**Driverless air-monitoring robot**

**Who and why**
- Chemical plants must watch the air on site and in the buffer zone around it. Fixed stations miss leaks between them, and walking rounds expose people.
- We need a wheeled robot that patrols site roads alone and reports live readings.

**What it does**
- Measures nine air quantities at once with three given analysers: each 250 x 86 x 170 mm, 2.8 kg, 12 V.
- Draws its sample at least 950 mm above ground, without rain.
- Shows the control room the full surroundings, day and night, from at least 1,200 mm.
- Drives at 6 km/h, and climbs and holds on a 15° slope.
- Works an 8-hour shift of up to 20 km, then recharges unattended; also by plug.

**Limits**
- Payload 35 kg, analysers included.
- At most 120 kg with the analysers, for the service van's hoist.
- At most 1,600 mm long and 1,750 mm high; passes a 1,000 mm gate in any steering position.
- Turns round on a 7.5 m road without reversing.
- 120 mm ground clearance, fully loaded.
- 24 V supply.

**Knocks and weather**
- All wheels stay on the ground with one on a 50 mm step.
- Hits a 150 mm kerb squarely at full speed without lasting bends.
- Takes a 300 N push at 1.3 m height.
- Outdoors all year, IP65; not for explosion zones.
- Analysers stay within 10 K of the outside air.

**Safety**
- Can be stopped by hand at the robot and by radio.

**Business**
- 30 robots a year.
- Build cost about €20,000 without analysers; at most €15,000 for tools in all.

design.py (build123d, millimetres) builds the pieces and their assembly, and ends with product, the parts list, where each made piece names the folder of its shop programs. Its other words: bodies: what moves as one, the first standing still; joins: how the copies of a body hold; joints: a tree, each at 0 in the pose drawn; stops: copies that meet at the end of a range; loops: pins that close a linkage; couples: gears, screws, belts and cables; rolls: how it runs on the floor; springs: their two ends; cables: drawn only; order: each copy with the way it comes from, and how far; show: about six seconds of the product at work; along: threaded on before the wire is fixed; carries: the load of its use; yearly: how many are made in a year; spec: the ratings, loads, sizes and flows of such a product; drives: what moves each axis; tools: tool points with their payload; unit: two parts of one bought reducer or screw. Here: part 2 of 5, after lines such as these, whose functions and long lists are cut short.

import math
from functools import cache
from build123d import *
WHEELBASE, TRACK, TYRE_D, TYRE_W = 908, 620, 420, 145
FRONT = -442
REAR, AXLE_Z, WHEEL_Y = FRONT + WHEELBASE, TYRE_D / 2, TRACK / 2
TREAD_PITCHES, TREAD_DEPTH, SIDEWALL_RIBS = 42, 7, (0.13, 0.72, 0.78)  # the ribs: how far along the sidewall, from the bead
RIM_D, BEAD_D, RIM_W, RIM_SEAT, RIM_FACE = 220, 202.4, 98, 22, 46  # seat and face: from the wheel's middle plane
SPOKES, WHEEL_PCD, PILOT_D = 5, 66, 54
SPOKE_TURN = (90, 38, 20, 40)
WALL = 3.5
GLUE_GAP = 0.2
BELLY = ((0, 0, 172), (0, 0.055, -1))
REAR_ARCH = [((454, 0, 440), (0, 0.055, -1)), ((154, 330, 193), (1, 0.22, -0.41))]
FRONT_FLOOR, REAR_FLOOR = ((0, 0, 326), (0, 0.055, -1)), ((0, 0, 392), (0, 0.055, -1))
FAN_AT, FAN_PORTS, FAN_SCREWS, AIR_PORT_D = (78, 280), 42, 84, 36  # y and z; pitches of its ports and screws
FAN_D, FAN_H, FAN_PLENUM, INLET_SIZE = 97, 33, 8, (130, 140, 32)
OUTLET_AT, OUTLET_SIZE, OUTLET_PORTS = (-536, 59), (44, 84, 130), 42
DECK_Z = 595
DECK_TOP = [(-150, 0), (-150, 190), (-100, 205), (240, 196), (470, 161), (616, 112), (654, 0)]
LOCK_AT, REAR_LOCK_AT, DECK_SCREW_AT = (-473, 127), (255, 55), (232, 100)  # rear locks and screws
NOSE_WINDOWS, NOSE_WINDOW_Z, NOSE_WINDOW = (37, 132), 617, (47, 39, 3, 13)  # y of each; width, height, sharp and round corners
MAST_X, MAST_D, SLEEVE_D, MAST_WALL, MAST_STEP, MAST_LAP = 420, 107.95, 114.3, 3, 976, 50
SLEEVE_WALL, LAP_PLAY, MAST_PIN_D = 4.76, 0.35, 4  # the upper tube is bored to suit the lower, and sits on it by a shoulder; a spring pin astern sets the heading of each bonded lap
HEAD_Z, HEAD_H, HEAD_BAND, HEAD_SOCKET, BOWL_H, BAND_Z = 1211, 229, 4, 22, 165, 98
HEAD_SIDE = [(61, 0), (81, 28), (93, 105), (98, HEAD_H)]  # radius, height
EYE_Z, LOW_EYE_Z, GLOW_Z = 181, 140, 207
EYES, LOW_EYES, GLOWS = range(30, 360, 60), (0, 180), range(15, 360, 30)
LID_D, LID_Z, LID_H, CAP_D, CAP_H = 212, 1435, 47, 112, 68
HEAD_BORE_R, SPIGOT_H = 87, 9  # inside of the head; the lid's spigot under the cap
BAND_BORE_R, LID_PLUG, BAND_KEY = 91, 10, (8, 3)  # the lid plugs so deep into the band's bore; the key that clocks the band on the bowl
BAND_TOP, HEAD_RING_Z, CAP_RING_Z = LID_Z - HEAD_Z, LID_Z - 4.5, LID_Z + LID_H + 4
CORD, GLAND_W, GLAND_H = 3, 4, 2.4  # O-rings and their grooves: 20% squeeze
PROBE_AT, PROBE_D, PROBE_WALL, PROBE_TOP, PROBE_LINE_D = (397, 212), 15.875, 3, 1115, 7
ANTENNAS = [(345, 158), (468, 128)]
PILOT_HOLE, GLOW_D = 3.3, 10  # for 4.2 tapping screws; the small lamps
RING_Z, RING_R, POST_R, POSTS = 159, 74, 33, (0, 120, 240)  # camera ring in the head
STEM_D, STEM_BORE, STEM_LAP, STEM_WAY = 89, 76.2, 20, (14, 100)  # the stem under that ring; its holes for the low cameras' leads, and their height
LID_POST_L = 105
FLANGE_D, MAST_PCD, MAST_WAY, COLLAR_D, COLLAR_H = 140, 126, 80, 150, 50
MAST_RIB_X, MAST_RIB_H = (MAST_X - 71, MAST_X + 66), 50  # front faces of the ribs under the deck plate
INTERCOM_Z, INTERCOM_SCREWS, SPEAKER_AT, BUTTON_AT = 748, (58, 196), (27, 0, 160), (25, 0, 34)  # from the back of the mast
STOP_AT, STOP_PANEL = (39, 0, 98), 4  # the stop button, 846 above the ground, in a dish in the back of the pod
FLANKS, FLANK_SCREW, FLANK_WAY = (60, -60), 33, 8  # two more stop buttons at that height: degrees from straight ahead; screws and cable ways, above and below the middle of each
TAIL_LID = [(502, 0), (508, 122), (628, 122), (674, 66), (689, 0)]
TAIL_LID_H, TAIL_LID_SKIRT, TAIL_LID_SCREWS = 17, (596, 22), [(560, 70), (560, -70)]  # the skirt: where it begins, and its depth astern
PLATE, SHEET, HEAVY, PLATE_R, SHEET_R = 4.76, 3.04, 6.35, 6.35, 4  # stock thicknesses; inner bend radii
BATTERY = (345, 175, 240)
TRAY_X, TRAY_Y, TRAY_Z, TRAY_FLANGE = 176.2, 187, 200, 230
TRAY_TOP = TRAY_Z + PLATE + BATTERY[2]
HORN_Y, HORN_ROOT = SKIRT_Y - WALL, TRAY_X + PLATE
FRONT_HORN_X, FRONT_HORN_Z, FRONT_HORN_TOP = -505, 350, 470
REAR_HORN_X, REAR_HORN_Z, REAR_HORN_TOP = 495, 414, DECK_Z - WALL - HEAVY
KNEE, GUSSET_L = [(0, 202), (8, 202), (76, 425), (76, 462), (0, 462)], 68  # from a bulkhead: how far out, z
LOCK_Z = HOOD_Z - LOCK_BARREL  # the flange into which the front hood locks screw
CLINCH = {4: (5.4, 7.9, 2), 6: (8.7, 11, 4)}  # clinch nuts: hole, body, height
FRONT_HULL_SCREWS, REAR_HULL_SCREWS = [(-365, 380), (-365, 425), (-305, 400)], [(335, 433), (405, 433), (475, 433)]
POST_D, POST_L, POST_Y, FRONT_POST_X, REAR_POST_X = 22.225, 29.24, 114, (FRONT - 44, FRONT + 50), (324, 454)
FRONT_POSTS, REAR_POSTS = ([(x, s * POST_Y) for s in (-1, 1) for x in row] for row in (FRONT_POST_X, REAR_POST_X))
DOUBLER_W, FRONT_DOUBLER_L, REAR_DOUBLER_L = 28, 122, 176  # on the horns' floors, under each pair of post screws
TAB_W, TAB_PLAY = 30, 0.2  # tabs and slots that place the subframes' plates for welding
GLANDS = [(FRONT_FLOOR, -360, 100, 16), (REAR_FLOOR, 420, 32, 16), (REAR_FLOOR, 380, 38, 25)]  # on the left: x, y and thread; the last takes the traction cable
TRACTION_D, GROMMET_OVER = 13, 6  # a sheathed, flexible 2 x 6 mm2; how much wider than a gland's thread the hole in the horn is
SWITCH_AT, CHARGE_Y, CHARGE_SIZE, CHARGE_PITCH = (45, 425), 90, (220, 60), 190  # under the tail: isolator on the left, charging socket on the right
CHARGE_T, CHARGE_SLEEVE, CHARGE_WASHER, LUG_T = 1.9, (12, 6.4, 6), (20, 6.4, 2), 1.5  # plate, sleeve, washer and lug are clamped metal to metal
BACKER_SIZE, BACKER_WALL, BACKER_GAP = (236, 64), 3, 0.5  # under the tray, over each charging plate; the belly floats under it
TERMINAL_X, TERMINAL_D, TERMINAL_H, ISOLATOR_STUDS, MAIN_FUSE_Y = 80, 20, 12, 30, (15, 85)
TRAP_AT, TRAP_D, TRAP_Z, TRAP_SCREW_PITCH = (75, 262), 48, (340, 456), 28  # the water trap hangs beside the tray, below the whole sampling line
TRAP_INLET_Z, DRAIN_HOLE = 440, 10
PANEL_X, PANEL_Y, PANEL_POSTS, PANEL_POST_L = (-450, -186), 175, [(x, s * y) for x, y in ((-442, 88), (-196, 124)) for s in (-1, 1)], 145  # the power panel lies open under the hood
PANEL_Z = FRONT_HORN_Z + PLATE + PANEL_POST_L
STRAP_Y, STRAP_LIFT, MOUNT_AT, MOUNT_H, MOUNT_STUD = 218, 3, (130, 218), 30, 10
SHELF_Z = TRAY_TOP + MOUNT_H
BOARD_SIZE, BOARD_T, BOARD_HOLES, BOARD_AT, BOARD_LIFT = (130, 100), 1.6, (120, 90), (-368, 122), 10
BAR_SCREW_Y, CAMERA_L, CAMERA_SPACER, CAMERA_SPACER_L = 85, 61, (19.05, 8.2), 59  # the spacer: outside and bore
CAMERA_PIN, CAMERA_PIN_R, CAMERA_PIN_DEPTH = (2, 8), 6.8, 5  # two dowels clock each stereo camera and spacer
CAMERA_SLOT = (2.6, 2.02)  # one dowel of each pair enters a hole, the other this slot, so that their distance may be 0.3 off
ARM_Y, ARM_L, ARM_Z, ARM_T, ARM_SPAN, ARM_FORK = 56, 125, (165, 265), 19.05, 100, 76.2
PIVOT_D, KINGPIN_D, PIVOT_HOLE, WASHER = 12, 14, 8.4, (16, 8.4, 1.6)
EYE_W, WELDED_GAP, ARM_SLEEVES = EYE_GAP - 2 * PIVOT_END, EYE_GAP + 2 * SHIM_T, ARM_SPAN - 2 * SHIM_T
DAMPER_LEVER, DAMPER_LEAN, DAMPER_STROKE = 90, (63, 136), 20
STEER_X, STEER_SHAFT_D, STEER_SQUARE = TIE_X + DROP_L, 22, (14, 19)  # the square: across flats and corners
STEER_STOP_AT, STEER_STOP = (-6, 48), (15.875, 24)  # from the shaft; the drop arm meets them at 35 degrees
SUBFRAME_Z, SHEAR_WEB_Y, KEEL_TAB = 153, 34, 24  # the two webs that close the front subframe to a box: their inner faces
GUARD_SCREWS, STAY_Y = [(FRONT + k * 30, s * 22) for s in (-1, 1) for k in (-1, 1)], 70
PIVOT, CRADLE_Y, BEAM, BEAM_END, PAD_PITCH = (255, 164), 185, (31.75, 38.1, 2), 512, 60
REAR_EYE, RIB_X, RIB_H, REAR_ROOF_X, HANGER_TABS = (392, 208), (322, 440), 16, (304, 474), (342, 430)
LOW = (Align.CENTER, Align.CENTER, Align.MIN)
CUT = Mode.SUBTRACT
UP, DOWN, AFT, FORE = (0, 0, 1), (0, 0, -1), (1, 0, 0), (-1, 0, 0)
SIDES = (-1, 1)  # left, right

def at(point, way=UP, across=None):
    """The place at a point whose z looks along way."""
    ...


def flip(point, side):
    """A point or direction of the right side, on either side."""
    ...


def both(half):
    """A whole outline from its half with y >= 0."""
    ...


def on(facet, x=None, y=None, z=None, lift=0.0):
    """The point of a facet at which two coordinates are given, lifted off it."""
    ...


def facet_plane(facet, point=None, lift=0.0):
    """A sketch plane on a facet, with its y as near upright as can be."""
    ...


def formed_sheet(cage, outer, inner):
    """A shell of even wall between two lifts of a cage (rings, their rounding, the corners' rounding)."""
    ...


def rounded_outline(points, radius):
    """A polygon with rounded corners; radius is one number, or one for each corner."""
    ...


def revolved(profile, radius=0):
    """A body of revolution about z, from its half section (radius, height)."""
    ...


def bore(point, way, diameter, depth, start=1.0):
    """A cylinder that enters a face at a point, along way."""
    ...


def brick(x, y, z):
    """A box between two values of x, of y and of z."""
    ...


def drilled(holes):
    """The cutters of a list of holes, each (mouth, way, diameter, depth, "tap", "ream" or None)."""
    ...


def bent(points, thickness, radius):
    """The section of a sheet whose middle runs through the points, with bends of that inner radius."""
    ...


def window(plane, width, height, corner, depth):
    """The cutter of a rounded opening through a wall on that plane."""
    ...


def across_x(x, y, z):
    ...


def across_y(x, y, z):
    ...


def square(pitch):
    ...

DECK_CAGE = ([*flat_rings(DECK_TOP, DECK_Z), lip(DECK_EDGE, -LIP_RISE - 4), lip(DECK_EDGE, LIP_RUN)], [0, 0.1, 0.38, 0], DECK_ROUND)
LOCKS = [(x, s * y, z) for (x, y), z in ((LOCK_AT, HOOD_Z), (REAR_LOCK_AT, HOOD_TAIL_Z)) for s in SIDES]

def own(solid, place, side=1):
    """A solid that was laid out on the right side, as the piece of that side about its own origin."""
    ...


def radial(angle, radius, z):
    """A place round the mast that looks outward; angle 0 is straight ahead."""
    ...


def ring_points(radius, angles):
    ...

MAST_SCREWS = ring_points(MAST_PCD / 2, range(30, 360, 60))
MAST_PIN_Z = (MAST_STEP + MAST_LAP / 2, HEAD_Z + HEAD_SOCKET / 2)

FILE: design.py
def make_intercom_pod():
    """The pod on the back of the mast: speaker above, stop button in the middle, call button below."""
    rear = MAST_D / 2
    speaker, button, stop = (Vector(rear, 0, 0) + Vector(p) for p in (SPEAKER_AT, BUTTON_AT, STOP_AT))
    with BuildPart() as pod:
        with BuildSketch(Plane.XZ):
            add(rounded_outline([(25, 46), (rear + 14, 46), (rear + 53, 76), (rear + 51, 112), (rear + 35, 192), (rear + 4, 213), (25, 213)], [0, 0, 12, 60, 20, 8, 0]))
        extrude(amount=41, both=True)
        chamfer([e for f in pod.faces().filter_by(Axis.Y) for e in f.edges() if e.center().X > 26], 7)
        with BuildSketch(Plane.XZ):
            add(rounded_outline([(35, 0), (rear + 8, 0), (rear + 25, 12), (rear + 25, 70), (35, 70)], [0, 6, 6, 0, 0]))
        extrude(amount=27, both=True)
        add(bore((0, 0, 0), UP, MAST_D, 220), mode=CUT)
        add([bore(speaker, FORE, 45.4, 40, 0), bore(button, FORE, 16.2, 30)], mode=CUT)
        add([window(across_x(speaker.X + 14, y, speaker.Z), 5, 36 - abs(y), 2.4, 16) for y in range(-14, 15, 7)], mode=CUT)  # speaker slots
        add([at(stop, AFT) * revolved([(0, 0), (24, 0), (33, 15), (0, 15)]), bore(stop, FORE, 22.4, 10), bore(stop - Vector(STOP_PANEL, 0, 0), FORE, 44, 45, 0)], mode=CUT)
        for z in INTERCOM_SCREWS:
            add([bore((rear - 2, 0, z), AFT, 4.5, 20), bore((rear + 14, 0, z), AFT, 8.5, 50, 0)], mode=CUT)
    return pod.part


def make_stop_housing():
    """Holds a flank's stop button on the mast, whose axis lies along y; z points outward."""
    seat = MAST_D / 2 + STOP_AT[0]
    with BuildPart() as housing:
        with BuildSketch():
            RectangleRounded(52, 88, 12)
        extrude(amount=seat)
        chamfer(housing.faces().sort_by(Axis.Z)[-1].edges(), 3)
        add(bore((0, -50, 0), (0, 1, 0), MAST_D, 100), mode=CUT)
        add([bore((0, 0, seat), DOWN, 22.4, 10), bore((0, 0, seat - STOP_PANEL), DOWN, 44, 45, 0)], mode=CUT)
        for k in SIDES:
            add([bore((0, k * FLANK_SCREW, MAST_D / 2 - 2), UP, 4.5, 20), bore((0, k * FLANK_SCREW, MAST_D / 2 + 14), UP, 8.5, 50, 0)], mode=CUT)
    return housing.part


def head_radius(z):
    (r0, z0), (r1, z1) = HEAD_SIDE[2:]
    return r0 + (r1 - r0) * (z - z0) / (z1 - z0)


def eye_places():
    """Seats of the windows: six in the band, one ahead and one astern below it."""
    return [*(radial(a, head_radius(EYE_Z) - 1.5, EYE_Z) for a in EYES), *(radial(a, HEAD_SIDE[2][0] - 3, LOW_EYE_Z) for a in LOW_EYES)]


def glow_places():
    return [radial(a, head_radius(GLOW_Z) - 0.5, GLOW_Z) for a in GLOWS]


def eye_cutters():
    """Each window lies at the bottom of a wide dimple."""
    eye = lambda brim: revolved([(0, -12), (8, -12), (8, 0), (11.2, 0), (11.2, 2), (18, brim), (19, 8), (0, 8)])
    return [place * eye(4.6 if k < len(EYES) else 2.6) for k, place in enumerate(eye_places())]


def band_key(play):
    """Astern on the bowl's rim"""
    return brick((HEAD_BORE_R - 2 * play, HEAD_BORE_R + 3 + play), (-BAND_KEY[0] / 2 - play, BAND_KEY[0] / 2 + play), (BOWL_H - 1, BOWL_H + BAND_KEY[1] + 2 * play))


def make_head_bowl():
    """The cup on the mast. Between socket and rim its wall is 2.4 thick, and solid."""
    socket, inside = SLEEVE_D / 2 + 0.15, HEAD_BORE_R
    with BuildPart() as bowl:
        add(revolved([(0, 0), *HEAD_SIDE[:3], (HEAD_SIDE[2][0], BOWL_H), (0, BOWL_H)], [0, 0, 14, 150, 0, 0]))
        add(revolved([(0, 0), (socket + 0.8, 0), (socket, 0.8), (socket, HEAD_SOCKET), (socket - 5, HEAD_SOCKET), (socket - 5, HEAD_SOCKET + 3), (83, 56), (90, 103), (90.5, 112), (inside, 118), (inside, BOWL_H), (0, BOWL_H)]), mode=CUT)
        add(band_key(0))
        add([*eye_cutters()[len(EYES):], bore((socket - 1, 0, MAST_PIN_Z[1] - HEAD_Z), AFT, MAST_PIN_D + 0.4, 20)], mode=CUT)
    return bowl.part


STEM_FOOT, STEM_SCREWS = HEAD_SOCKET - STEM_LAP, ring_points((STEM_D + STEM_BORE) / 4, EYES)
# The stem's half section, radius and height in the head: neck, spigot, and the recess in the spigot
STEM_NECK = [(STEM_D / 2 - 0.5, RING_Z), (STEM_D / 2, RING_Z - 0.5), (STEM_D / 2, HEAD_SOCKET + 2), (STEM_D / 2 + 3, HEAD_SOCKET - 1), (MAST_D / 2, HEAD_SOCKET - 1)]
STEM_SPIGOT = [(MAST_D / 2, STEM_FOOT + 0.3), (MAST_D / 2 - 0.3, STEM_FOOT)]
STEM_RECESS = [(MAST_D / 2 - 5, STEM_FOOT), (MAST_D / 2 - 5, STEM_FOOT + 12), (STEM_BORE / 2, HEAD_SOCKET)]


def stem_holes():
    ways = [(place.position, -Plane(place).z_dir, STEM_WAY[0], 9, None) for place in (radial(angle, STEM_D / 2, STEM_WAY[1]) for angle in LOW_EYES)]
    return [*(((*p, RING_Z), DOWN, 3, 10, "tap") for p in STEM_SCREWS), *ways, ((MAST_D / 2, 0, MAST_PIN_Z[1] - HEAD_Z), FORE, MAST_PIN_D + 0.1, 6, None)]


def make_head_stem():
    """Carries the camera ring, and leads the cameras' heat into the mast, which sheds it

    Ring, stem and mast pass 0.5 W/K, and the air and the shell another 0.4: at 16 W the cameras stay within 18 K of the air outside, and within 22 K with the night lamps on.
    """
    with BuildPart() as stem:
        add(revolved([*STEM_NECK, *STEM_SPIGOT, *STEM_RECESS, (STEM_BORE / 2, RING_Z)]))
        add(drilled(stem_holes()), mode=CUT)
    return stem.part


def make_head_band():
    """The band with the six windows and the night lamps; its scalloped skirt laps over the bowl."""
    inside, lap, seat = HEAD_BORE_R, HEAD_SIDE[2][0] + GLUE_GAP, BOWL_H + GLUE_GAP
    with BuildPart() as band:
        add(revolved([(lap, BAND_Z), (head_radius(BAND_Z) + HEAD_BAND - 2, BAND_Z), (head_radius(BAND_Z + 6) + HEAD_BAND, BAND_Z + 6), (head_radius(BAND_TOP) + HEAD_BAND, BAND_TOP),
                      (BAND_BORE_R + 0.8, BAND_TOP), (BAND_BORE_R, BAND_TOP - 1.8), (BAND_BORE_R, GLOW_Z - 8), (inside, GLOW_Z - 14), (inside, seat), (lap, seat)]))
        with BuildSketch(Plane.YZ):
            add(rounded_outline([(-52, 90), (52, 90), (22, BOWL_H - 1), (-22, BOWL_H - 1)], [0, 0, 10, 10]))
        extrude(amount=120, both=True, mode=CUT)
        with BuildSketch(Plane.XZ):
            Polygon((-52, 90), (52, 90), (40, 111), (-40, 111), align=None)
        extrude(amount=120, both=True, mode=CUT)
        dimple = Solid.make_loft([Wire.make_circle(6.2), Wire.make_ellipse(15, 6.6, Plane.XY.offset(7))])  # each night lamp lies in a long dimple
        glow = dimple.fuse(bore((0, 0, 0), DOWN, GLOW_D + 0.2, 14))
        add([*eye_cutters()[:len(EYES)], *(place * glow for place in glow_places()), band_key(0.15)], mode=CUT)
    return band.part


def make_head_window():
    with BuildPart() as window:
        Cylinder(11, 2, align=LOW)
    return window.part


LID_CEILING, PLUG_R, SPIGOT_R = HEAD_Z + RING_Z + SHEET + LID_POST_L - LID_Z, BAND_BORE_R - 0.2, CAP_D / 2 - 4.2
# The lid's half section, radius and height: the weather side from the top down, with its corners' radii; then plug and inside
LID_OUTSIDE = [(SPIGOT_R - 1, LID_H + SPIGOT_H), (SPIGOT_R, LID_H + SPIGOT_H - 1), (SPIGOT_R, LID_H), (CAP_D / 2 + 8, LID_H), (CAP_D / 2 + 12, LID_H - 6), (LID_D / 2 - 1, 25), (LID_D / 2, 1)]
LID_RADII = [0, 0, 0, 2, 4, 6, 0]
LID_UNDERSIDE = [(PLUG_R - 1, -LID_PLUG), (PLUG_R, 2 - LID_PLUG), (PLUG_R, 0), (LID_D / 2 - 1, 0)]
LID_INSIDE = [(PLUG_R - 6, -LID_PLUG), (PLUG_R - 6, 28), (CAP_D / 2 - 10, LID_CEILING), (6.5, LID_CEILING)]
LID_GROOVES = [(BAND_BORE_R - GLAND_H, HEAD_RING_Z - LID_Z), (CAP_D / 2 - 4 - GLAND_H, CAP_RING_Z - LID_Z)]  # for the O-rings of band and cap: root and height


def lid_holes():
    return [((*p, LID_H + SPIGOT_H), DOWN, 4.5, LID_H + SPIGOT_H - LID_CEILING + 1, None) for p in ring_points(POST_R, POSTS)]


def make_head_lid():
    """Rests on the band's rim and plugs its bore; the O-ring is squeezed radially, so the screws have only to keep the lid on. The satellite antenna's stud passes its middle."""
    section = [*LID_OUTSIDE, *LID_UNDERSIDE[::-1], *LID_INSIDE, (LID_INSIDE[-1][0], LID_H + SPIGOT_H)]
    with BuildPart() as lid:
        add(revolved(section, LID_RADII + [0] * (len(section) - len(LID_RADII))))
        add([revolved([(root + r, z + k * GLAND_W / 2) for r, k in ((0, -1), (4, -1), (4, 1), (0, 1))]) for root, z in LID_GROOVES], mode=CUT)
        add(drilled(lid_holes()), mode=CUT)
    return lid.part


def make_head_cap():
    """Pushes onto the lid's O-ring, and pulls off to free the lid screws."""
    foot = CAP_D / 2
    with BuildPart() as cap:
        add(revolved([(foot - 3, 0), (foot, 0), (foot - 11, CAP_H - 3), (0, CAP_H), (0, CAP_H - 3), (foot - 13.5, CAP_H - 6), (foot - 4, SPIGOT_H), (foot - 4, 1.5)], [0, 0, 14, 0, 0, 11, 0, 0]))
    return cap.part


# ---------------------------------------------------------------- on the deck
def make_tail_lid():
    """A rounded cover whose skirt hangs over the deck's rear edge."""
    (start, depth), tail = TAIL_LID_SKIRT, TAIL_LID[-1][0]
    with BuildPart() as lid:
        extrude(Pos(0, 0, -depth) * rounded_outline(both(TAIL_LID), [200, 18, 40, 40, 40, 40, 40, 18]), amount=depth + TAIL_LID_H)
        fillet(lid.faces().sort_by(Axis.Z)[-1].edges(), 14)
        offset(amount=-WALL, openings=lid.faces().sort_by(Axis.Z)[0])
        extrude(Plane.XZ * rounded_outline([(490, 0), (start, 0), (tail - 20, 1 - depth), (700, 1 - depth), (700, -40), (490, -40)], [0, 20, 60, 0, 0, 0]), amount=140, both=True, mode=CUT)
        add([bore((*p, 0), UP, 14, TAIL_LID_H - 1, 0) for p in TAIL_LID_SCREWS])
        add([bore((*p, 0), UP, PILOT_HOLE, 11) for p in TAIL_LID_SCREWS], mode=CUT)
    return lid.part


def deck_slope():
    """The flat stretch of the deck's right flank that carries the sampling tube."""
    a, b, c = Vector(*DECK_TOP[3], DECK_Z), Vector(*DECK_TOP[4], DECK_Z), (Vector(DECK_CAGE[0][2][3]) + Vector(DECK_CAGE[0][2][4])) / 2
    return a, (c - a).cross(b - a) * -1


def probe_root():
    return on(deck_slope(), x=PROBE_AT[0], y=PROBE_AT[1])


PROBE_SEAT, PROBE_BOSS, PROBE_TIP, PROBE_TURN = 485, 616, 36, 463  # the tube runs on through the deck to a socket on the wheel arch


def probe_foot_place():
    return Location(facet_plane(deck_slope(), probe_root(), lift=-2.5))


def make_probe_foot():
    pad = Plane(probe_foot_place())
    with BuildPart() as laid:
        with BuildSketch(pad):
            add(rounded_outline([(-38, 18), (-38, -40), (20, -58), (84, -48), (50, 10), (10, 26)], 10))
        extrude(amount=8)
        for z, radius in ((530, 30), (PROBE_BOSS, 16)):
            with BuildSketch(Plane.XY.offset(z)), Locations(PROBE_AT):
                Circle(radius)
        loft()
        split(bisect_by=pad)
        add(formed_sheet(DECK_CAGE, 0.1, -2 * WALL), mode=CUT)
        add(bore((*PROBE_AT, PROBE_BOSS), DOWN, PROBE_D + 0.25, 90), mode=CUT)
    with BuildPart() as foot:
        add(own(laid.part.solid(), probe_foot_place()))
    return foot.part


def probe_socket_place():
    roof = (REAR_ARCH[0][0], -Vector(REAR_ARCH[0][1]))
    return Location(facet_plane(roof, on(roof, x=PROBE_AT[0], y=PROBE_AT[1], lift=WALL)))


def make_probe_socket():
    """Steadies the lower end of the sampling tube; the air line leaves by the slot in its front"""
    x, y = PROBE_AT
    seat, mouth = PROBE_D / 2 + 0.3, PROBE_SEAT + 17
    with BuildPart() as laid:
        add(probe_socket_place() * revolved([(0, 0), (35, 0), (35, 3), (22, 10), (16, 46), (0, 46)]))
        add(Pos(x, y) * revolved([(0, PROBE_TURN + 6), (5, PROBE_TURN + 6), (5, PROBE_SEAT), (seat, PROBE_SEAT), (seat, mouth - 5), (seat + 5, mouth + 3), (0, mouth + 3)]), mode=CUT)
        add(brick((x - 40, x), (y - 4, y + 4), (PROBE_TURN - 4, PROBE_SEAT - 2)), mode=CUT)
    with BuildPart() as socket:
        add(own(laid.part.solid(), probe_socket_place()))
    return socket.part


PROBE_ROOF, PROBE_MOUTH = 33, 27  # inside the cap, from its rim: the roof, and the end of the tube
PROBE_L = PROBE_TOP - PROBE_TIP + PROBE_MOUTH - PROBE_SEAT


def make_probe_tube():
    with BuildPart() as tube:
        Cylinder(PROBE_D / 2, PROBE_L, align=LOW)
        Hole(PROBE_D / 2 - PROBE_WALL)
    return tube.part


def make_probe_cap():
    """A shut bell on three ribs: the air rises under its rim at 0.8 m/s, too slowly to carry rain, and turns down into the line."""
    seat, bell = PROBE_D / 2 + 0.12, 9.6
    with BuildPart() as cap:
        add(revolved([(bell, 0), (11, 0), (11, PROBE_TIP - 3), (8, PROBE_TIP), (0, PROBE_TIP), (0, PROBE_ROOF), (bell - 1, PROBE_ROOF), (bell, PROBE_ROOF - 1)]))
        rib = revolved([(bell + 0.5, 1), (bell + 0.5, PROBE_ROOF), (5.5, PROBE_ROOF + 0.5), (5.5, PROBE_MOUTH), (seat, PROBE_MOUTH), (seat, 3)]) & brick((0, 12), (-1.5, 1.5), (0, PROBE_TIP))
        add([Rot(0, 0, angle) * rib for angle in (0, 120, 240)])
    return cap.part


def make_antenna():
    with BuildPart() as antenna:
        add(revolved([(0, -14), (6, -14), (6, 0), (13, 0), (13, 4), (7, 22), (6, 66), (0, 66)], [0, 0, 0, 0, 3, 12, 5, 0]))
    return antenna.part


# ---------------------------------------------------------------- wheels
def make_tyre():
    bead, heel, crown, wide = BEAD_D / 2, RIM_W / 2 - 6, TYRE_D / 2 - TREAD_DEPTH, TYRE_W / 2
    with BuildPart() as tyre:
        with BuildSketch(Plane.XZ):
            with BuildLine():
                Polyline((bead + 10, -heel), (bead, -heel), (bead, 8 - heel), (bead + 16, 8 - heel))
                ThreePointArc((bead + 16, 8 - heel), (152, 6 - wide), (crown - 24, 24 - wide))
                ThreePointArc((crown - 24, 24 - wide), (crown - 7, 0), (crown - 24, wide - 24))
                ThreePointArc((crown - 24, wide - 24), (152, wide - 6), (bead + 16, heel - 8))
                Polyline((bead + 16, heel - 8), (bead, heel - 8), (bead, heel), (bead + 10, heel))
                flank = ThreePointArc((bead + 10, heel), (152, wide), (crown - 20, wide - 17.5))
                ThreePointArc((crown - 20, wide - 17.5), (crown, 0), (crown - 20, 17.5 - wide))
                ThreePointArc((crown - 20, 17.5 - wide), (152, -wide), (bead + 10, -heel))
            make_face()
            with Locations([flip(flank @ along, k) for along in SIDEWALL_RIBS for k in SIDES]):
                Circle(1.1)
        revolve(axis=Axis.Z)
        chevron = Face(Wire.make_polygon([(-12, -9.5), (5, -9.5), (12, 0), (5, 9.5), (-12, 9.5), (-6, 0)]))
        lug = Face(Wire.make_polygon([(-10, -9), (10, -9), (10, 9), (-10, 9)]))
        rows = [(chevron, 0, 6.6, 0, 0), *((shape, k * z, high, k * lean, half) for k in SIDES for shape, z, high, lean, half in ((chevron, 23, 4, 14, 0.5), (chevron, 45, -5, 29, 0), (lug, 62.5, -21, 54, 0.5)))]
        knobs = []
        for shape, z, high, lean, half in rows:
            top = Plane((crown + high, 0, z), x_dir=(0, 1, 0), z_dir=(math.cos(math.radians(lean)), 0, math.sin(math.radians(lean))))
            knob = Solid.extrude(top * shape, top.z_dir * -(TREAD_DEPTH + 2.5))
            knobs += [Rot(0, 0, (k + half) * 360 / TREAD_PITCHES) * knob for k in range(TREAD_PITCHES)]
        add(knobs)
    return tyre.part


WHEEL_SCREWS = [(WHEEL_PCD / 2 * math.cos(k * math.tau / SPOKES), WHEEL_PCD / 2 * math.sin(k * math.tau / SPOKES)) for k in range(SPOKES)]


def make_rim():
    bead, lip_r, edge = BEAD_D / 2, RIM_D / 2, RIM_W / 2
    with BuildPart() as rim:
        half = [(bead - 9, 20), (bead - 6, edge - 10), (bead - 1, edge - 3), (bead + 1, edge - 3), (bead + 3, edge), (lip_r, edge), (lip_r, edge - 6), (bead, edge - 6)]
        add(revolved([*half, *((r, -z) for r, z in half[::-1])], [0, 0, 0, 0, 0, 2.5, 0, 0, 0, 0, 2.5, 0, 0, 0, 0, 0]))
        with BuildSketch(Plane.XZ):
            Polygon((38, RIM_SEAT), (46, RIM_SEAT), (56, 4), (bead - 2, -4), (bead - 2, RIM_FACE - 6), (38, RIM_FACE - 2), align=None)
        spoke = extrude(amount=8.5, both=True, mode=Mode.PRIVATE)
        spoke = spoke.solid().chamfer(2.5, None, [e for e in spoke.edges() if e.center().Z > RIM_FACE - 6 and e.length > 30])
        add([Rot(0, 0, k * 360 / SPOKES) * spoke for k in range(SPOKES)])
        add(revolved([(0, RIM_FACE - 7), (22, RIM_FACE - 7), (22, RIM_SEAT + 4), (PILOT_D / 2 + 0.05, RIM_SEAT + 4), (PILOT_D / 2 + 0.05, RIM_SEAT), (43, RIM_SEAT), (43, RIM_FACE), (22, RIM_FACE), (21, RIM_FACE - 5), (0, RIM_FACE - 4)], [0, 0, 0, 0, 0, 0, 2, 0, 0, 0]))
        with Locations(*((*p, RIM_FACE) for p in WHEEL_SCREWS)):
            CounterBoreHole(3.3, 5.9, 7, 30)
        with Locations(Rot(0, 0, 180 / SPOKES) * at((bead - 6, 0, 18), (-1, 0, 0.8))):
            Cylinder(4, 28, align=LOW)  # valve
    return rim.part


def wheel_place(x, side):
    return at((x, side * WHEEL_Y, AXLE_Z), (0, side, 0), AFT) * Rot(0, 0, SPOKE_TURN[(x > 0) + 2 * (side > 0)])

# ---------------------------------------------------------------- what the frame carries
ACROSS = (0, 1, 0)


def panel_unit(x, y, along=ACROSS):
    return at((x, y, PANEL_Z + SHEET), UP, along)


def floor_place(x, y, along=AFT):
    return at((x, y, FRONT_HORN_Z + PLATE), UP, along)


def shelf_place(x, y, along=AFT):
    return at((x, y, SHELF_Z + SHEET), UP, along)


ANALYSER_X = (-112, -16, 80)
ANALYSERS = "analyser 1, analyser 2, analyser 3"
# Bought units, each screwed down by two ears: length, width, height; its sockets, row by row, each for one lead; what carries it; places; grams; finish; what it is sold as
UNITS = {
    "Charge relay": ((66, 44, 36), "plate, out", "panel", [panel_unit(-365, -152, AFT)], 140, "black plastic", "solid-state charge relay (ideal diode) 24 V 40 A, fed by its own input"),
    "Fuse box": ((208, 56, 36), "battery, key, plus in, plus out, switched in, switched out, minus out, minus in, frame; dock plus, socket, converter, stop relay, steering, radio stop, board, dock minus", "panel", [panel_unit(-216, 0)], 540, "black plastic",
                 "power distribution box 24 V 150 A: covered battery, plus, switched and minus bars with M6 studs; a 50 A fused stud and a 20 A inlet on the battery bar, and five fused two-pole outlets"),
    "Contactor": ((56, 50, 50), "in, out; coil", "panel", [panel_unit(-275, -80)], 350, "black plastic", "contactor 24 V coil 100 A with mirror contact and precharge circuit"),
    "Steering driver": ((84, 54, 26), "supply, CAN; motor, enable", "panel", [panel_unit(-275, 22)], 180, "aluminium", "DC servo driver 24 V 15 A with safe enable input, encoder input and CAN"),
    "Radio stop": ((50, 36, 24), "supply, contacts", "panel", [panel_unit(-272, 126)], 70, "black plastic", "two-channel radio stop receiver 24 V 1 W with two force-guided contacts and built-in antenna, 300 m"),
    "Drive controller": ((150, 90, 42), "motor, plus, minus; encoder, brake, enable, CAN out, CAN in", "panel", [panel_unit(-351, -26)], 700, "aluminium", "DC motor controller 24 V 90 A with safe enable input, brake output, encoder input and CAN"),
    "Stop relay": ((120, 46, 40), "brake in, drive enable, steering enable, inhibit, radio, permit; brake out, button, reset, contactor, supply, status", "panel", [panel_unit(-423, -10)], 240, "#d8b020 plastic",
                   "safety relay 24 V 3 W: two two-channel stop inputs with cross-fault detection, pulse-train input, inhibit input, monitored reset, feedback loop, status output and four 6 A contacts"),
    "Branch box": ((90, 44, 30), f"router, video, driving; {ANALYSERS}, in", "panel", [panel_unit(-250, -152, AFT)], 110, "black plastic", "fuse box 12 V 30 A with six fused two-pole outlets"),
    "Video computer": ((116, 116, 66), "LAN, intercom; supply, head cameras", "horn", [floor_place(-280, -64)], 1200, "dark grey paint", "fanless video computer 12 V 40 W, GPU, 8 GB, SSD, 8 video inputs, audio and call input, Ethernet"),
    "Driving computer": ((116, 116, 50), "stereo 1, stereo 2, pod 1, ranger 1, ranger 2; LAN, stereo 3, stereo 4, pod 2, ranger 3; status, ranger 4, CAN, RS-485, satellite, supply", "horn", [floor_place(-280, 64)], 900, "dark grey paint",
                         "fanless navigation computer 12 V 30 W with GNSS receiver, IMU, 6 camera and 4 ranger inputs, CAN, RS-485, Ethernet and a status input"),
    "Router": ((130, 76, 30), f"{ANALYSERS}; supply, video, driving; antenna 1, antenna 2, antenna 3, antenna 4", "horn", [floor_place(FRONT, 0, ACROSS)], 350, "dark grey paint", "Wi-Fi and LTE router with five-port switch 12 V 8 W"),
    "Gas analyser": ((250, 86, 170), "air out, LAN, supply, air in", "shelf", [shelf_place(x, 0, ACROSS) for x in ANALYSER_X], 2800, "light grey paint", "three-channel gas analyser 12 V 15 W with Ethernet"),
    "Sample pump": ((70, 44, 56), "supply, out, in", "shelf", [shelf_place(-85, 186)], 320, "black plastic", "diaphragm sample pump 24 V 8 W 4 l/min"),
    "Bay heater": ((76, 48, 62), "supply, trap", "shelf", [shelf_place(-60, -186)], 260, "black plastic", "fan heater 24 V 50 W with thermostat, thermal fuse and a switched outlet"),
    "Converter": ((90, 64, 32), "in, out", "shelf", [shelf_place(55, -184)], 350, "aluminium", "DC-DC converter 24 V to 12 V 240 W"),
    "Mast connector": ((150, 69, 22), "stop out, intercom, video, camera 1, camera 2, camera 3; lamps out, stop, speaker, camera 4, camera 5, camera 6; satellite out, lamps, button, satellite, camera 7, camera 8", "shelf",
                       [shelf_place(62, 176)], 200, "black plastic", "passive junction box 24 V 2 A with 18 sockets, each keyed differently"),
}
EAR, EAR_T, SOCKET_H = 13, 3, 8


def unit_screws(host):
    """Where the screws of the units on that host bear."""
    return [place * Pos(k * (size[0] + EAR) / 2, 0, EAR_T) for size, _, carrier, places, *_ in UNITS.values() if carrier == host for place in places for k in SIDES]


def unit_holes(host, thickness):
    return [((p * Pos(0, 0, -EAR_T)).position, -Plane(p).z_dir, 4, thickness + 3, "tap") for p in unit_screws(host)]


def sockets(name):
    """Where each socket stands on its unit's top."""
    (length, width, _), rows = UNITS[name][0], [row.split(", ") for row in UNITS[name][1].split("; ")]
    return {label: ((i + 0.5) * length / len(row) - length / 2, (j + 0.5) * width / len(rows) - width / 2) for j, row in enumerate(rows) for i, label in enumerate(row)}


def make_unit(name):
    (length, width, height), labels = UNITS[name][:2]
    with BuildPart() as unit:
        with BuildSketch():
            RectangleRounded(length, width, 4)
        extrude(amount=height)
        with BuildSketch():
            RectangleRounded(length + 2 * EAR, min(width - 6, 24), 4)
            with GridLocations(length + EAR, 0, 2, 1):
                Circle(2.25, mode=CUT)
        extrude(amount=EAR_T)
        if width > 60 and ";" not in labels:  # cooling ribs
            add([brick((-length / 2 + 8, length / 2 - 8), (k * y - 1.5, k * y + 1.5), (height - 5, height)) for k in SIDES for y in range(14, width // 2 - 4, 7)], mode=CUT)
        places = list(sockets(name).values())
        with Locations(*((*p, height) for p in places)):
            Cylinder(7, SOCKET_H, align=LOW)
        # Two keys on each socket, at an angle that no other has, take only its own plug
        with Locations(*(Location((*p, height), (0, 0, turn)) * Pos(0, 7) for k, p in enumerate(places) for turn in (0, 24 + 8 * k))):
            Box(2, 2.4, SOCKET_H, align=LOW)
    return unit.part


def make_battery():
    with BuildPart() as battery:
        with BuildSketch():
            RectangleRounded(*BATTERY[:2], 8)
        extrude(amount=BATTERY[2])
        with Locations(*((k * TERMINAL_X, 0, BATTERY[2]) for k in SIDES)):
            Cylinder(TERMINAL_D / 2, TERMINAL_H, align=LOW)
        add([bore((k * TERMINAL_X, 0, BATTERY[2] + TERMINAL_H), DOWN, 8, 14) for k in SIDES], mode=CUT)  # M8 terminals
    return battery.part


def make_terminal_boot():
    """Covers a terminal with its lug and screw; the cable leaves along y."""
    post = TERMINAL_D / 2
    with BuildPart() as boot:
        add(revolved([(post - 0.3, 0), (post + 3, 0), (post + 3, TERMINAL_H + 9), (0, TERMINAL_H + 9), (0, TERMINAL_H + 7), (post - 0.3, TERMINAL_H + 7)], [0, 0, 3, 0, 0, 0]))
        add(brick((-4.5, 4.5), (0, TERMINAL_D), (-1, TERMINAL_H + LUG_T + 0.5)), mode=CUT)
    return boot.part

def make_main_fuse():
    """Its tongue is screwed to the battery's plus terminal, so no cable lies ahead of the fuse; the covered fuse and its stud lie along y, on the battery's lid."""
    with BuildPart() as fuse:
        with BuildSketch(Plane.XY.offset(-TERMINAL_H)), Locations((0, sum(MAIN_FUSE_Y) / 2)):
            RectangleRounded(28, MAIN_FUSE_Y[1] - MAIN_FUSE_Y[0], 4)
        extrude(amount=TERMINAL_H + 9)
        Cylinder(8.5, LUG_T, align=LOW)
        add(brick((-4.3, 4.3), (0, MAIN_FUSE_Y[0] + 1), (0, LUG_T)))
        Hole(4.2)
    return fuse.part


TRAP_SCREWS = [(TRAP_AT[0] + k * TRAP_SCREW_PITCH / 2, STRAP_Y) for k in SIDES]


def make_water_trap():
    """About its axis, at the height of the ear that lies on the tray's flange. The filter comes out of the top; the drain is underneath."""
    radius, (low, high) = TRAP_D / 2, (z - TRAY_TOP for z in TRAP_Z)
    with BuildPart() as trap:
        add(revolved([(0, low - 10), (5, low - 10), (5, low), (radius - 2, low + 12), (radius - 2, high - 30), (radius, high - 30), (radius, high), (0, high)]))
        add(brick((-TRAP_SCREW_PITCH / 2 - 7, TRAP_SCREW_PITCH / 2 + 7), (STRAP_Y - TRAP_AT[1] - 7, 0), (0, EAR_T)))
        add([bore((0, 0, TRAP_INLET_Z - TRAY_TOP), AFT, 14, radius + SOCKET_H, 0), *(bore((k * 11, 0, high), UP, 14, SOCKET_H) for k in SIDES)])
        add([bore((x - TRAP_AT[0], y - TRAP_AT[1], 0), UP, 4.5, EAR_T + 1) for x, y in TRAP_SCREWS], mode=CUT)
    return trap.part


def make_filter_fan():
    """A radial blower on the inside of the hull, with its back on z = 0; it draws through the inlet and blows upward. Its wheel is left out"""
    radius, top = FAN_D / 2, FAN_PLENUM + FAN_H
    with BuildPart() as fan:
        with BuildSketch():
            RectangleRounded(FAN_SCREWS + 18, FAN_SCREWS + 18, 8)
            with Locations(square(FAN_SCREWS)):
                Circle(2.25, mode=CUT)
        extrude(amount=EAR_T)
        add(revolved([(0, 0), (radius + 1.5, 0), (radius + 1.5, FAN_PLENUM), (radius, FAN_PLENUM), (radius, top), (0, top)]))
        add(Rot(0, 0, 45) * brick((0, 56), (8, radius - 0.5), (FAN_PLENUM, top)))
        add(revolved([(0, 0), (radius - 0.5, 0), (radius - 0.5, FAN_PLENUM - 2), (31, FAN_PLENUM - 2), (31, FAN_PLENUM + 2), (radius - 2, FAN_PLENUM + 2), (radius - 2, top - 2), (18, top - 2), (18, top - 16), (0, top - 16)]), mode=CUT)
        add(Rot(0, 0, 45) * brick((20, 57), (10, radius - 2.5), (FAN_PLENUM + 2, top - 2)), mode=CUT)
    return fan.part


def make_air_inlet():
    """On the outside of the hull, with its back on z = 0; the pleated pack slides out downward behind the louvres."""
    length, width, height = INLET_SIZE
    with BuildPart() as inlet:
        with BuildSketch():
            RectangleRounded(length, width, 6)
        extrude(amount=height)
        add([brick((8 - length / 2, length / 2 - 8), (y - 4, y + 4), (height - 3, height)) for y in range(-60, 61, 12)], mode=CUT)
        add([bore((0, 0, 0), UP, FAN_D - 1, 3), *(bore((*p, 0), UP, 4, 12) for p in square(FAN_SCREWS))], mode=CUT)
    return inlet.part


def make_air_outlet():
    """Stands inside the nose over two ports, so that spray drains out of it again."""
    length, width, height = OUTLET_SIZE
    with BuildPart() as outlet:
        with BuildSketch():
            RectangleRounded(length, width, 8)
        extrude(amount=height)
        add([brick((k * length / 2 - 3, k * length / 2 + 3), (10 - width / 2, width / 2 - 10), (z, z + 8)) for k in SIDES for z in range(14, height - 12, 12)], mode=CUT)
        add([bore((0, k * OUTLET_PORTS / 2, 0), UP, AIR_PORT_D, 10) for k in SIDES], mode=CUT)
    return outlet.part


def board_place():
    return panel_unit(*BOARD_AT, FORE) * Pos(0, 0, BOARD_LIFT)


BOARD_SCREWS = [(i * BOARD_HOLES[0] / 2, j * BOARD_HOLES[1] / 2) for i in SIDES for j in SIDES]


def make_power_board():
    with BuildPart() as board:
        with BuildSketch():
            Rectangle(*BOARD_SIZE)
            with Locations(BOARD_SCREWS):
                Circle(1.6, mode=CUT)
        extrude(amount=BOARD_T)
    return board.part


# ---------------------------------------------------------------- welded frame
def channel(half_width, floor, top):
    """The middle line of a U of plate."""
    y, z = half_width - PLATE / 2, floor + PLATE / 2
    return [(-y, top), (-y, z), (y, z), (y, top)]


TRAY = [(-TRAY_FLANGE, TRAY_TOP - PLATE / 2), *channel(TRAY_Y + PLATE, TRAY_Z, TRAY_TOP - PLATE / 2), (TRAY_FLANGE, TRAY_TOP - PLATE / 2)]
FRONT_HORN, REAR_HORN = channel(HORN_Y, FRONT_HORN_Z, FRONT_HORN_TOP), channel(HORN_Y, REAR_HORN_Z, REAR_HORN_TOP)
NOSE_BULKHEAD = [(FRONT_HORN_X - PLATE / 2, FRONT_HORN_Z), (FRONT_HORN_X - PLATE / 2, LOCK_Z - PLATE / 2), (LOCK_AT[0] + 16, LOCK_Z - PLATE / 2)]
MOUNTS = [(i * MOUNT_AT[0], j * MOUNT_AT[1]) for i in SIDES for j in SIDES]
TRAY_NUTS = [*MOUNTS, *((0, s * STRAP_Y) for s in SIDES)]


def tray_holes():
    return [((*p, TRAY_TOP), DOWN, 4, 8, "tap") for p in TRAP_SCREWS]


def make_battery_tray():
    """Its floor is closed, and guards the batteries from below."""
    with BuildPart() as tray:
        extrude(Plane.YZ * bent(TRAY, PLATE, PLATE_R), amount=TRAY_X, both=True)
        add([window(across_y(k * 70, 0, (TRAY_Z + TRAY_TOP) / 2), 112, 164, 20, TRAY_FLANGE) for k in SIDES], mode=CUT)  # the cooling air passes
        add([bore((*p, TRAY_TOP), DOWN, CLINCH[6][0], 8) for p in TRAY_NUTS], mode=CUT)
        add(drilled(tray_holes()), mode=CUT)
    return tray.part


def make_bulkhead(top, sill):
    """Closes one end of the battery tray and carries a horn; cables pass by the upper window."""
    wide = TRAY_Y + PLATE
    with BuildPart() as bulkhead:
        extrude(rounded_outline([(-wide, TRAY_Z), (wide, TRAY_Z), (wide, TRAY_TOP), (HORN_Y + 8, top), (-HORN_Y - 8, top), (-wide, TRAY_TOP)], [12, 12, 5, 5, 5, 5]), amount=PLATE)
        add([window(Plane((s * 72, (TRAY_Z + sill) / 2, 0)), 108, sill - TRAY_Z - 60, 20, 8) for s in SIDES], mode=CUT)
        if top > 500:
            add(window(Plane((0, (TRAY_TOP + top) / 2, 0)), 246, top - TRAY_TOP - 50, 20, 8), mode=CUT)
    return bulkhead.part


def make_front_bulkhead():
    return make_bulkhead(FRONT_HORN_TOP, FRONT_HORN_Z)


def make_rear_bulkhead():
    return make_bulkhead(REAR_HORN_TOP, REAR_HORN_Z)


def make_knee():
    """Laps on a horn's wall and leads its bending down to the floor of the tray."""
    with BuildPart() as knee:
        extrude(rounded_outline(KNEE, [0, 3, 20, 8, 0]), amount=PLATE / 2, both=True)
    return knee.part


def make_gusset():
    """Ties the top of a knee to the wall of the tray."""
    wide = TRAY_Y - HORN_Y
    with BuildPart() as gusset:
        extrude(rounded_outline([(0, 0), (GUSSET_L, 0), (GUSSET_L, 8), (8, wide), (0, wide)], [0, 0, 3, 3, 0]), amount=PLATE / 2, both=True)
    return gusset.part


def hull_screw_holes(screws):
    return [((x, s * HORN_Y, z), (0, -s, 0), 5, 8, "tap") for s in SIDES for x, z in screws]


def front_horn_holes():
    return [*hull_screw_holes(FRONT_HULL_SCREWS), *unit_holes("horn", PLATE), *(((*p, FRONT_HORN_Z + PLATE), DOWN, 6, 8, "tap") for p in PANEL_POSTS)]


def horn_floor_cuts(posts, floor, z):
    glands = [bore((x, -y, z), UP, d + GROMMET_OVER, 8) for facet, x, y, d in GLANDS if facet is floor]
    return [*glands, *(bore((*p, z), UP, 9, 8) for p in posts)]


def make_front_horn():
    with BuildPart() as horn:
        extrude(Plane.YZ.offset(FRONT_HORN_X) * bent(FRONT_HORN, PLATE, PLATE_R), amount=-FRONT_HORN_X - HORN_ROOT, dir=AFT)
        add(horn_floor_cuts(FRONT_POSTS, FRONT_FLOOR, FRONT_HORN_Z), mode=CUT)
        add(drilled(front_horn_holes()), mode=CUT)
    return horn.part


def rear_horn_holes():
    return hull_screw_holes(REAR_HULL_SCREWS)


def make_rear_horn():
    with BuildPart() as horn:
        extrude(Plane.YZ.offset(HORN_ROOT) * bent(REAR_HORN, PLATE, PLATE_R), amount=REAR_HORN_X - HORN_ROOT, dir=AFT)
        add(horn_floor_cuts(REAR_POSTS, REAR_FLOOR, REAR_HORN_Z), mode=CUT)
        add([window(across_y(x, 0, 515), 110, 84, 20, 200) for x in (265, 410)], mode=CUT)
        add(window(Plane((250, 0, REAR_HORN_Z)), 84, 170, 30, 8), mode=CUT)  # the cooling air rises here
        add(drilled(rear_horn_holes()), mode=CUT)
    return horn.part


def make_doubler(row=REAR_POST_X, length=REAR_DOUBLER_L):
    """Spreads the push and pull of two posts along the horn's wall."""
    with BuildPart() as doubler:
        with BuildSketch():
            RectangleRounded(length, DOUBLER_W, 8)
            with GridLocations(row[1] - row[0], 0, 2, 1):
                Circle(4.5, mode=CUT)
        extrude(amount=HEAVY)
    return doubler.part


def make_front_doubler():
    return make_doubler(FRONT_POST_X, FRONT_DOUBLER_L)


BAR_X = FRONT_HORN_X + PLATE  # rear face of the camera bar


def nose_bulkhead_holes():
    return [((FRONT_HORN_X, s * BAR_SCREW_Y, NOSE_WINDOW_Z), FORE, 5, 8, "tap") for s in SIDES]


def make_nose_bulkhead():
    with BuildPart() as bulkhead:
        extrude(Plane.XZ * bent(NOSE_BULKHEAD, PLATE, PLATE_R), amount=HORN_Y + 3, both=True)
        add([brick((-600, -400), (s * 170 - 32, s * 170 + 32), (300, FRONT_HORN_TOP + 20)) for s in SIDES], mode=CUT)
        add([window(across_x(FRONT_HORN_X, 0, 412), 170, 64, 25, 8), window(across_x(FRONT_HORN_X, 0, 520), 210, 110, 25, 8), window(across_x(FRONT_HORN_X, 0, 662), 190, 30, 12, 8)], mode=CUT)
        add([window(across_x(FRONT_HORN_X, s * NOSE_WINDOWS[0], NOSE_WINDOW_Z), 26, 26, 12, 8) for s in SIDES], mode=CUT)
        add([window(across_x(FRONT_HORN_X, s * (NOSE_WINDOWS[1] + 8), NOSE_WINDOW_Z), 42, 26, 12, 8) for s in SIDES], mode=CUT)
        add([bore((x, y, LOCK_Z), DOWN, CLINCH[6][0], 8) for x, y, _ in LOCKS[:2]], mode=CUT)
        add(drilled(nose_bulkhead_holes()), mode=CUT)
    return bulkhead.part


def deck_plate_holes():
    return [((DECK_SCREW_AT[0], s * DECK_SCREW_AT[1], HEAVY), DOWN, 5, 10, "tap") for s in SIDES]


def make_deck_plate():
    with BuildPart() as plate:
        with BuildSketch():
            add(rounded_outline([(HORN_ROOT - PLATE, -HORN_Y), (REAR_HORN_X, -HORN_Y), (REAR_HORN_X, HORN_Y), (HORN_ROOT - PLATE, HORN_Y)], 3))
            with Locations((MAST_X, 0)):
                Circle(MAST_WAY / 2, mode=CUT)
                with Locations(MAST_SCREWS):
                    Circle(CLINCH[6][0] / 2, mode=CUT)
            with Locations((308, 0)):
                RectangleRounded(70, 160, 15, mode=CUT)
            for s in SIDES:
                with Locations((REAR_POST_X[0], s * POST_Y)):
                    Circle(10, mode=CUT)  # for the key
                with Locations((REAR_LOCK_AT[0], s * REAR_LOCK_AT[1])):
                    Circle(CLINCH[6][0] / 2, mode=CUT)
                with Locations(((REAR_POST_X[1] + ANTENNAS[1][0]) / 2 + 1, s * HORN_Y)):
                    RectangleRounded(40, 2 * (HORN_Y - POST_Y + 11), 10, mode=CUT)  # for the key and an antenna's nut
        extrude(amount=HEAVY)
        add(drilled(deck_plate_holes()), mode=CUT)
    return plate.part


def make_mast_rib():
    """Under the deck plate, from wall to wall, before and behind the mast's screws; it leads a push on the mast into the walls.

    300 N at a height of 1.3 m, from any side, give 55 MPa in the plate and under 30 in the welds, which bear 90.
    """
    half, corner = HORN_Y - PLATE, 6
    side = [(half, -MAST_RIB_H), (half, -corner), (half - corner, 0)]
    with BuildPart() as rib:
        extrude(rounded_outline([*side, *((-y, z) for y, z in side[::-1])], 0), amount=PLATE)
    return rib.part


def make_battery_strap():
    with BuildPart() as strap:
        with BuildSketch():
            RectangleRounded(50, 2 * TRAY_FLANGE, 6)
            with GridLocations(0, 2 * STRAP_Y, 1, 2):
                Circle(3.3, mode=CUT)
        extrude(amount=PLATE)
    return strap.part


SHELF = [(s * 162, SHELF_Z + z) for s, z in ((-1, 23), (-1, SHEET / 2), (1, SHEET / 2), (1, 23))]  # its flanges turn up, away from the terminals


def unit_nuts(host):
    return [tuple(place.position)[:2] for place in unit_screws(host)]


def make_analyser_shelf():
    with BuildPart() as shelf:
        extrude(Plane.XZ * bent(SHELF, SHEET, SHEET_R), amount=TRAY_FLANGE, both=True)
        add([bore((*p, SHELF_Z), UP, 6.6, 6) for p in MOUNTS], mode=CUT)
        add([bore((*p, SHELF_Z), UP, CLINCH[4][0], 6) for p in unit_nuts("shelf")], mode=CUT)
    return shelf.part


def power_panel_holes():
    return [((*tuple((board_place() * Pos(*p)).position)[:2], SHEET), DOWN, 3, SHEET + 3, "tap") for p in BOARD_SCREWS]


def make_power_panel():
    """Carries fuses, contactor, drivers and board where a hand and a straight driver reach them from above."""
    with BuildPart() as panel:
        with BuildSketch():
            with Locations((sum(PANEL_X) / 2, 0)):
                RectangleRounded(PANEL_X[1] - PANEL_X[0] + 4, 2 * PANEL_Y, 10)
            with Locations(PANEL_POSTS):
                Circle(3.3, mode=CUT)
            with Locations(unit_nuts("panel")):
                Circle(CLINCH[4][0] / 2, mode=CUT)
            with Locations(BOARD_AT):
                RectangleRounded(BOARD_HOLES[0] - 20, BOARD_HOLES[1] - 14, 10, mode=CUT)
        extrude(amount=SHEET)
        add(drilled(power_panel_holes()), mode=CUT)
    return panel.part


def camera_pin_holes(y, z, way, depth=CAMERA_PIN_DEPTH):
    return [((y + k * CAMERA_PIN_R, 0, z), way, CAMERA_PIN[0], depth, "ream") for k in SIDES]


def camera_bar_holes():
    return [hole for s in SIDES for y in NOSE_WINDOWS for hole in camera_pin_holes(s * y, PLATE, DOWN, PLATE + 1)]


def make_camera_bar():
    """Holds the four stereo cameras in line; the dowels' holes are reamed in one jig, and keep their rows level within 0.1 degree."""
    with BuildPart() as bar:
        with BuildSketch():
            RectangleRounded(2 * NOSE_WINDOWS[1] + 28, 36, 6)
            for s in SIDES:
                with Locations([(s * y, 0) for y in NOSE_WINDOWS]):
                    Circle(3.1, mode=CUT)
                with Locations((s * BAR_SCREW_Y, 0)):
                    Circle(2.6, mode=CUT)
        extrude(amount=PLATE)
        add(drilled(camera_bar_holes()), mode=CUT)
    return bar.part


def camera_slot():
    """The outline of the slot for the second dowel; it points at the first."""
    with BuildSketch() as slot:
        with Locations((CAMERA_PIN_R, 0)):
            SlotOverall(*CAMERA_SLOT)
    return slot.face()


def camera_spacer_holes():
    """One hole beside the slot, toward the bar, and two for the camera's dowels."""
    return [camera_pin_holes(0, 0, UP)[0], *camera_pin_holes(0, CAMERA_SPACER_L, DOWN)]


def make_camera_spacer():
    with BuildPart() as spacer:
        Cylinder(CAMERA_SPACER[0] / 2, CAMERA_SPACER_L, align=LOW)
        Hole(CAMERA_SPACER[1] / 2)
        extrude(camera_slot(), amount=CAMERA_PIN_DEPTH, dir=UP, mode=CUT)
        add([at(mouth, way) * revolved([(0, 0), (d / 2, 0), (d / 2, depth), (0, depth + 0.3 * d)]) for mouth, way, d, depth, _ in camera_spacer_holes()], mode=CUT)
    return spacer.part


HEAD_CAMERA_SCREWS = (52, 65)  # from the mast's axis


def make_camera_ring():
    """The cameras are screwed to it, and it to the stem, on heat-conducting paste."""
    with BuildPart() as ring:
        with BuildSketch():
            Circle(RING_R)
            Circle(22, mode=CUT)
            with Locations(ring_points(POST_R, POSTS)):
                Circle(2.25, mode=CUT)
            with Locations([*STEM_SCREWS, *(p for r in HEAD_CAMERA_SCREWS for p in ring_points(r, (*EYES, *LOW_EYES)))]):
                Circle(1.7, mode=CUT)
        extrude(amount=SHEET)
    return ring.part


def make_charging_plate():
    """The dock's contacts rise to it once the robot stands over them."""
    with BuildPart() as plate:
        with BuildSketch():
            RectangleRounded(*CHARGE_SIZE, 12)
            with GridLocations(CHARGE_PITCH, 0, 2, 1):
                Circle(3.3, mode=CUT)
        extrude(amount=CHARGE_T)
    return plate.part


def make_plate_backer():
    """Leads a push on a charging plate into the tray's floor, and roofs the plate's studs; the lug's cable leaves along y."""
    (length, width), room = BACKER_SIZE, CHARGE_WASHER[0] + 8
    cell = ((CHARGE_PITCH - room - BACKER_WALL) / 4, (width - BACKER_WALL) / 2)
    with BuildPart() as backer:
        with BuildSketch():
            RectangleRounded(length, width, 10)
        extrude(amount=-30)
        with BuildSketch(Plane.XY.offset(-BACKER_WALL)):
            with GridLocations(*cell, 4, 2):
                RectangleRounded(cell[0] - BACKER_WALL, cell[1] - BACKER_WALL, 3)
            with GridLocations(CHARGE_PITCH, 0, 2, 1):
                Circle(room / 2)
                Rectangle(14, width, align=(Align.CENTER, Align.MIN))
        extrude(amount=-30, mode=CUT)
        split(bisect_by=facet_plane((Vector(BELLY[0]) - Vector(0, CHARGE_Y, TRAY_Z), BELLY[1]), lift=-WALL - BACKER_GAP), keep=Keep.BOTTOM)
    return backer.part


# ---------------------------------------------------------------- front suspension and steering
FRONT_ROOF, REAR_ROOF = FRONT_HORN_Z - POST_L - PLATE, REAR_HORN_Z - POST_L - PLATE  # undersides of the subframes' top plates
OUTER_Y = ARM_Y + ARM_L
LOW_EYE = (ARM_Y + DAMPER_LEVER, ARM_Z[0])
HIGH_EYE = (LOW_EYE[0] - DAMPER_LEAN[0], LOW_EYE[1] + DAMPER_LEAN[1])
REAR_HIGH_EYE = (REAR_EYE[0] - DAMPER_LEAN[0], REAR_EYE[1] + DAMPER_LEAN[1])
CROSS_X = (FRONT - ARM_SPAN / 2 - PLATE, FRONT + ARM_SPAN / 2 + PLATE)  # outer faces of the cross plates
STEER_SCREWS = [(28 * math.cos(math.radians(a)), 28 * math.sin(math.radians(a))) for a in (0, 120, 240)]


CROSS_TAB_Y = 60


def make_cross_plate():
    """Reaches out under a pair of posts; tabs place it in roof and keel."""
    with BuildPart() as plate:
        with BuildSketch():
            half = [(78, SUBFRAME_Z), (78, 262), (POST_Y + 10, FRONT_ROOF - 14), (POST_Y + 10, FRONT_ROOF)]
            add(rounded_outline([*half, *((-y, z) for y, z in half[::-1])], [5, 20, 5, 0, 0, 5, 20, 5]))
            with Locations([(s * CROSS_TAB_Y, FRONT_ROOF) for s in SIDES]):
                Rectangle(TAB_W, 2 * PLATE - 1)
            with Locations((0, SUBFRAME_Z)):
                Rectangle(KEEL_TAB, 2 * HEAVY - 1)
            with Locations([*((s * ARM_Y, z) for s in SIDES for z in ARM_Z), *((s * HIGH_EYE[0], HIGH_EYE[1]) for s in SIDES)]):
                Circle(PIVOT_HOLE / 2, mode=CUT)
            with Locations((0, 196), (0, 272)):
                RectangleRounded(2 * SHEAR_WEB_Y - 14, 52, 14, mode=CUT)
        extrude(amount=PLATE)
    return plate.part


def make_shear_web():
    """Stands fore and aft between the cross plates, from keel to roof, and takes a kerb's push. Its cut corners clear the welds and drain the box.

    A kerb of 150 at 6 km/h gives 3.2 kN at each wheel: the axle sways 0.8, the cross plates bear 110 MPa of their 235, and the horn's floor 160 of its 193.
    """
    x, low, high, corner = ARM_SPAN / 2, SUBFRAME_Z, FRONT_ROOF, 8
    half = [(x - corner, low), (x, low + corner), (x, high - corner), (x - corner, high)]
    with BuildPart() as web:
        with BuildSketch():
            add(rounded_outline([*half, *((-u, z) for u, z in half[::-1])], 0))
            with Locations((0, (low + high) / 2)), GridLocations(0, 76, 1, 2):
                Circle(26, mode=CUT)
        extrude(amount=SHEET)
    return web.part


def make_front_roof():
    margin = 18  # round a post, for its seal
    with BuildPart() as plate:
        with BuildSketch():
            with Locations((sum(FRONT_POST_X) / 2, 0)):
                RectangleRounded(FRONT_POST_X[1] - FRONT_POST_X[0] + 2 * margin, 2 * (POST_Y + margin), 8)
            with Locations((FRONT, 0)):
                RectangleRounded(ARM_SPAN - 30, 2 * SHEAR_WEB_Y - 14, 15, mode=CUT)
                with GridLocations(0, 2 * 76, 1, 2):
                    RectangleRounded(ARM_SPAN - 44, 50, 20, mode=CUT)
                with GridLocations(ARM_SPAN + PLATE, 2 * CROSS_TAB_Y, 2, 2):
                    Rectangle(PLATE + TAB_PLAY, TAB_W + TAB_PLAY, mode=CUT)
            with Locations(FRONT_POSTS):
                Circle(4.5, mode=CUT)  # locate the posts for welding
        extrude(amount=PLATE)
    return plate.part


def make_rear_roof():
    """Its front edge gives way to the hull's keel."""
    (x0, x1), wide = REAR_ROOF_X, CRADLE_Y + WELDED_GAP / 2 + PLATE + 7
    with BuildPart() as plate:
        with BuildSketch():
            add(rounded_outline(both([(x0 + 12, 60), (x0, 90), (x0, wide), (x1, wide), (x1, 90), (x1 - 20, 60)]), 8))
            with Locations((sum(RIB_X) / 2 + PLATE / 2, 0)):
                RectangleRounded(RIB_X[1] - RIB_X[0] - 16, 176, 15, mode=CUT)
            with Locations([(x, s * CRADLE_Y) for x in HANGER_TABS for s in SIDES]), GridLocations(0, WELDED_GAP + PLATE, 1, 2):
                Rectangle(TAB_W + TAB_PLAY, PLATE + TAB_PLAY, mode=CUT)
            with Locations(REAR_POSTS):
                Circle(4.5, mode=CUT)  # locate the posts for welding
        extrude(amount=PLATE)
    return plate.part


def make_roof_rib():
    """Under the rear roof, from hanger to hanger; it carries a pair of posts."""
    half = CRADLE_Y - WELDED_GAP / 2 - PLATE
    with BuildPart() as rib:
        with BuildSketch():
            Rectangle(2 * half, RIB_H, align=(Align.CENTER, Align.MAX))
        extrude(amount=PLATE)
    return rib.part


def post_holes():
    return [((0, 0, POST_L), DOWN, 8, POST_L + 3, "tap")]


def make_post():
    """Welded to a subframe, it reaches up through the hull to the frame."""
    with BuildPart() as post:
        Cylinder(POST_D / 2, POST_L, align=LOW)
        chamfer(post.edges().filter_by(GeomType.CIRCLE).sort_by(Axis.Z)[-1], 1)
        add(drilled(post_holes()), mode=CUT)
    return post.part


def keel_holes():
    return [((*p, 0), UP, 6, 10, "tap") for p in GUARD_SCREWS]


def make_keel_plate():
    with BuildPart() as plate:
        with BuildSketch(), Locations((FRONT, 0)):
            RectangleRounded(CROSS_X[1] - CROSS_X[0] + 14, 84, 6)
            with GridLocations(ARM_SPAN + PLATE, 0, 2, 1):
                Rectangle(PLATE + TAB_PLAY, KEEL_TAB + TAB_PLAY, mode=CUT)
        extrude(amount=HEAVY)
        add(drilled(keel_holes()), mode=CUT)
    return plate.part


def make_steering_bracket():
    """About the steering shaft's axis."""
    root = CROSS_X[1] - STEER_X
    with BuildPart() as bracket:
        with BuildSketch():
            add(rounded_outline([(root, -70), (8, -62), (42, -16), (42, 16), (8, 62), (root, 70)], [0, 15, 15, 15, 15, 0]))
            with Locations([flip(STEER_STOP_AT, s) for s in SIDES]):
                Circle(3.3, mode=CUT)  # locate the stops for welding
            Circle(STEER_SHAFT_D / 2 + 2, mode=CUT)
            with Locations(STEER_SCREWS):
                Circle(3.3, mode=CUT)
        extrude(amount=HEAVY)
    return bracket.part


def make_steering_stop():
    """Takes a blow that has slipped the gearmotor's clutch."""
    with BuildPart() as stop:
        Cylinder(STEER_STOP[0] / 2, STEER_STOP[1], align=LOW)
    return stop.part
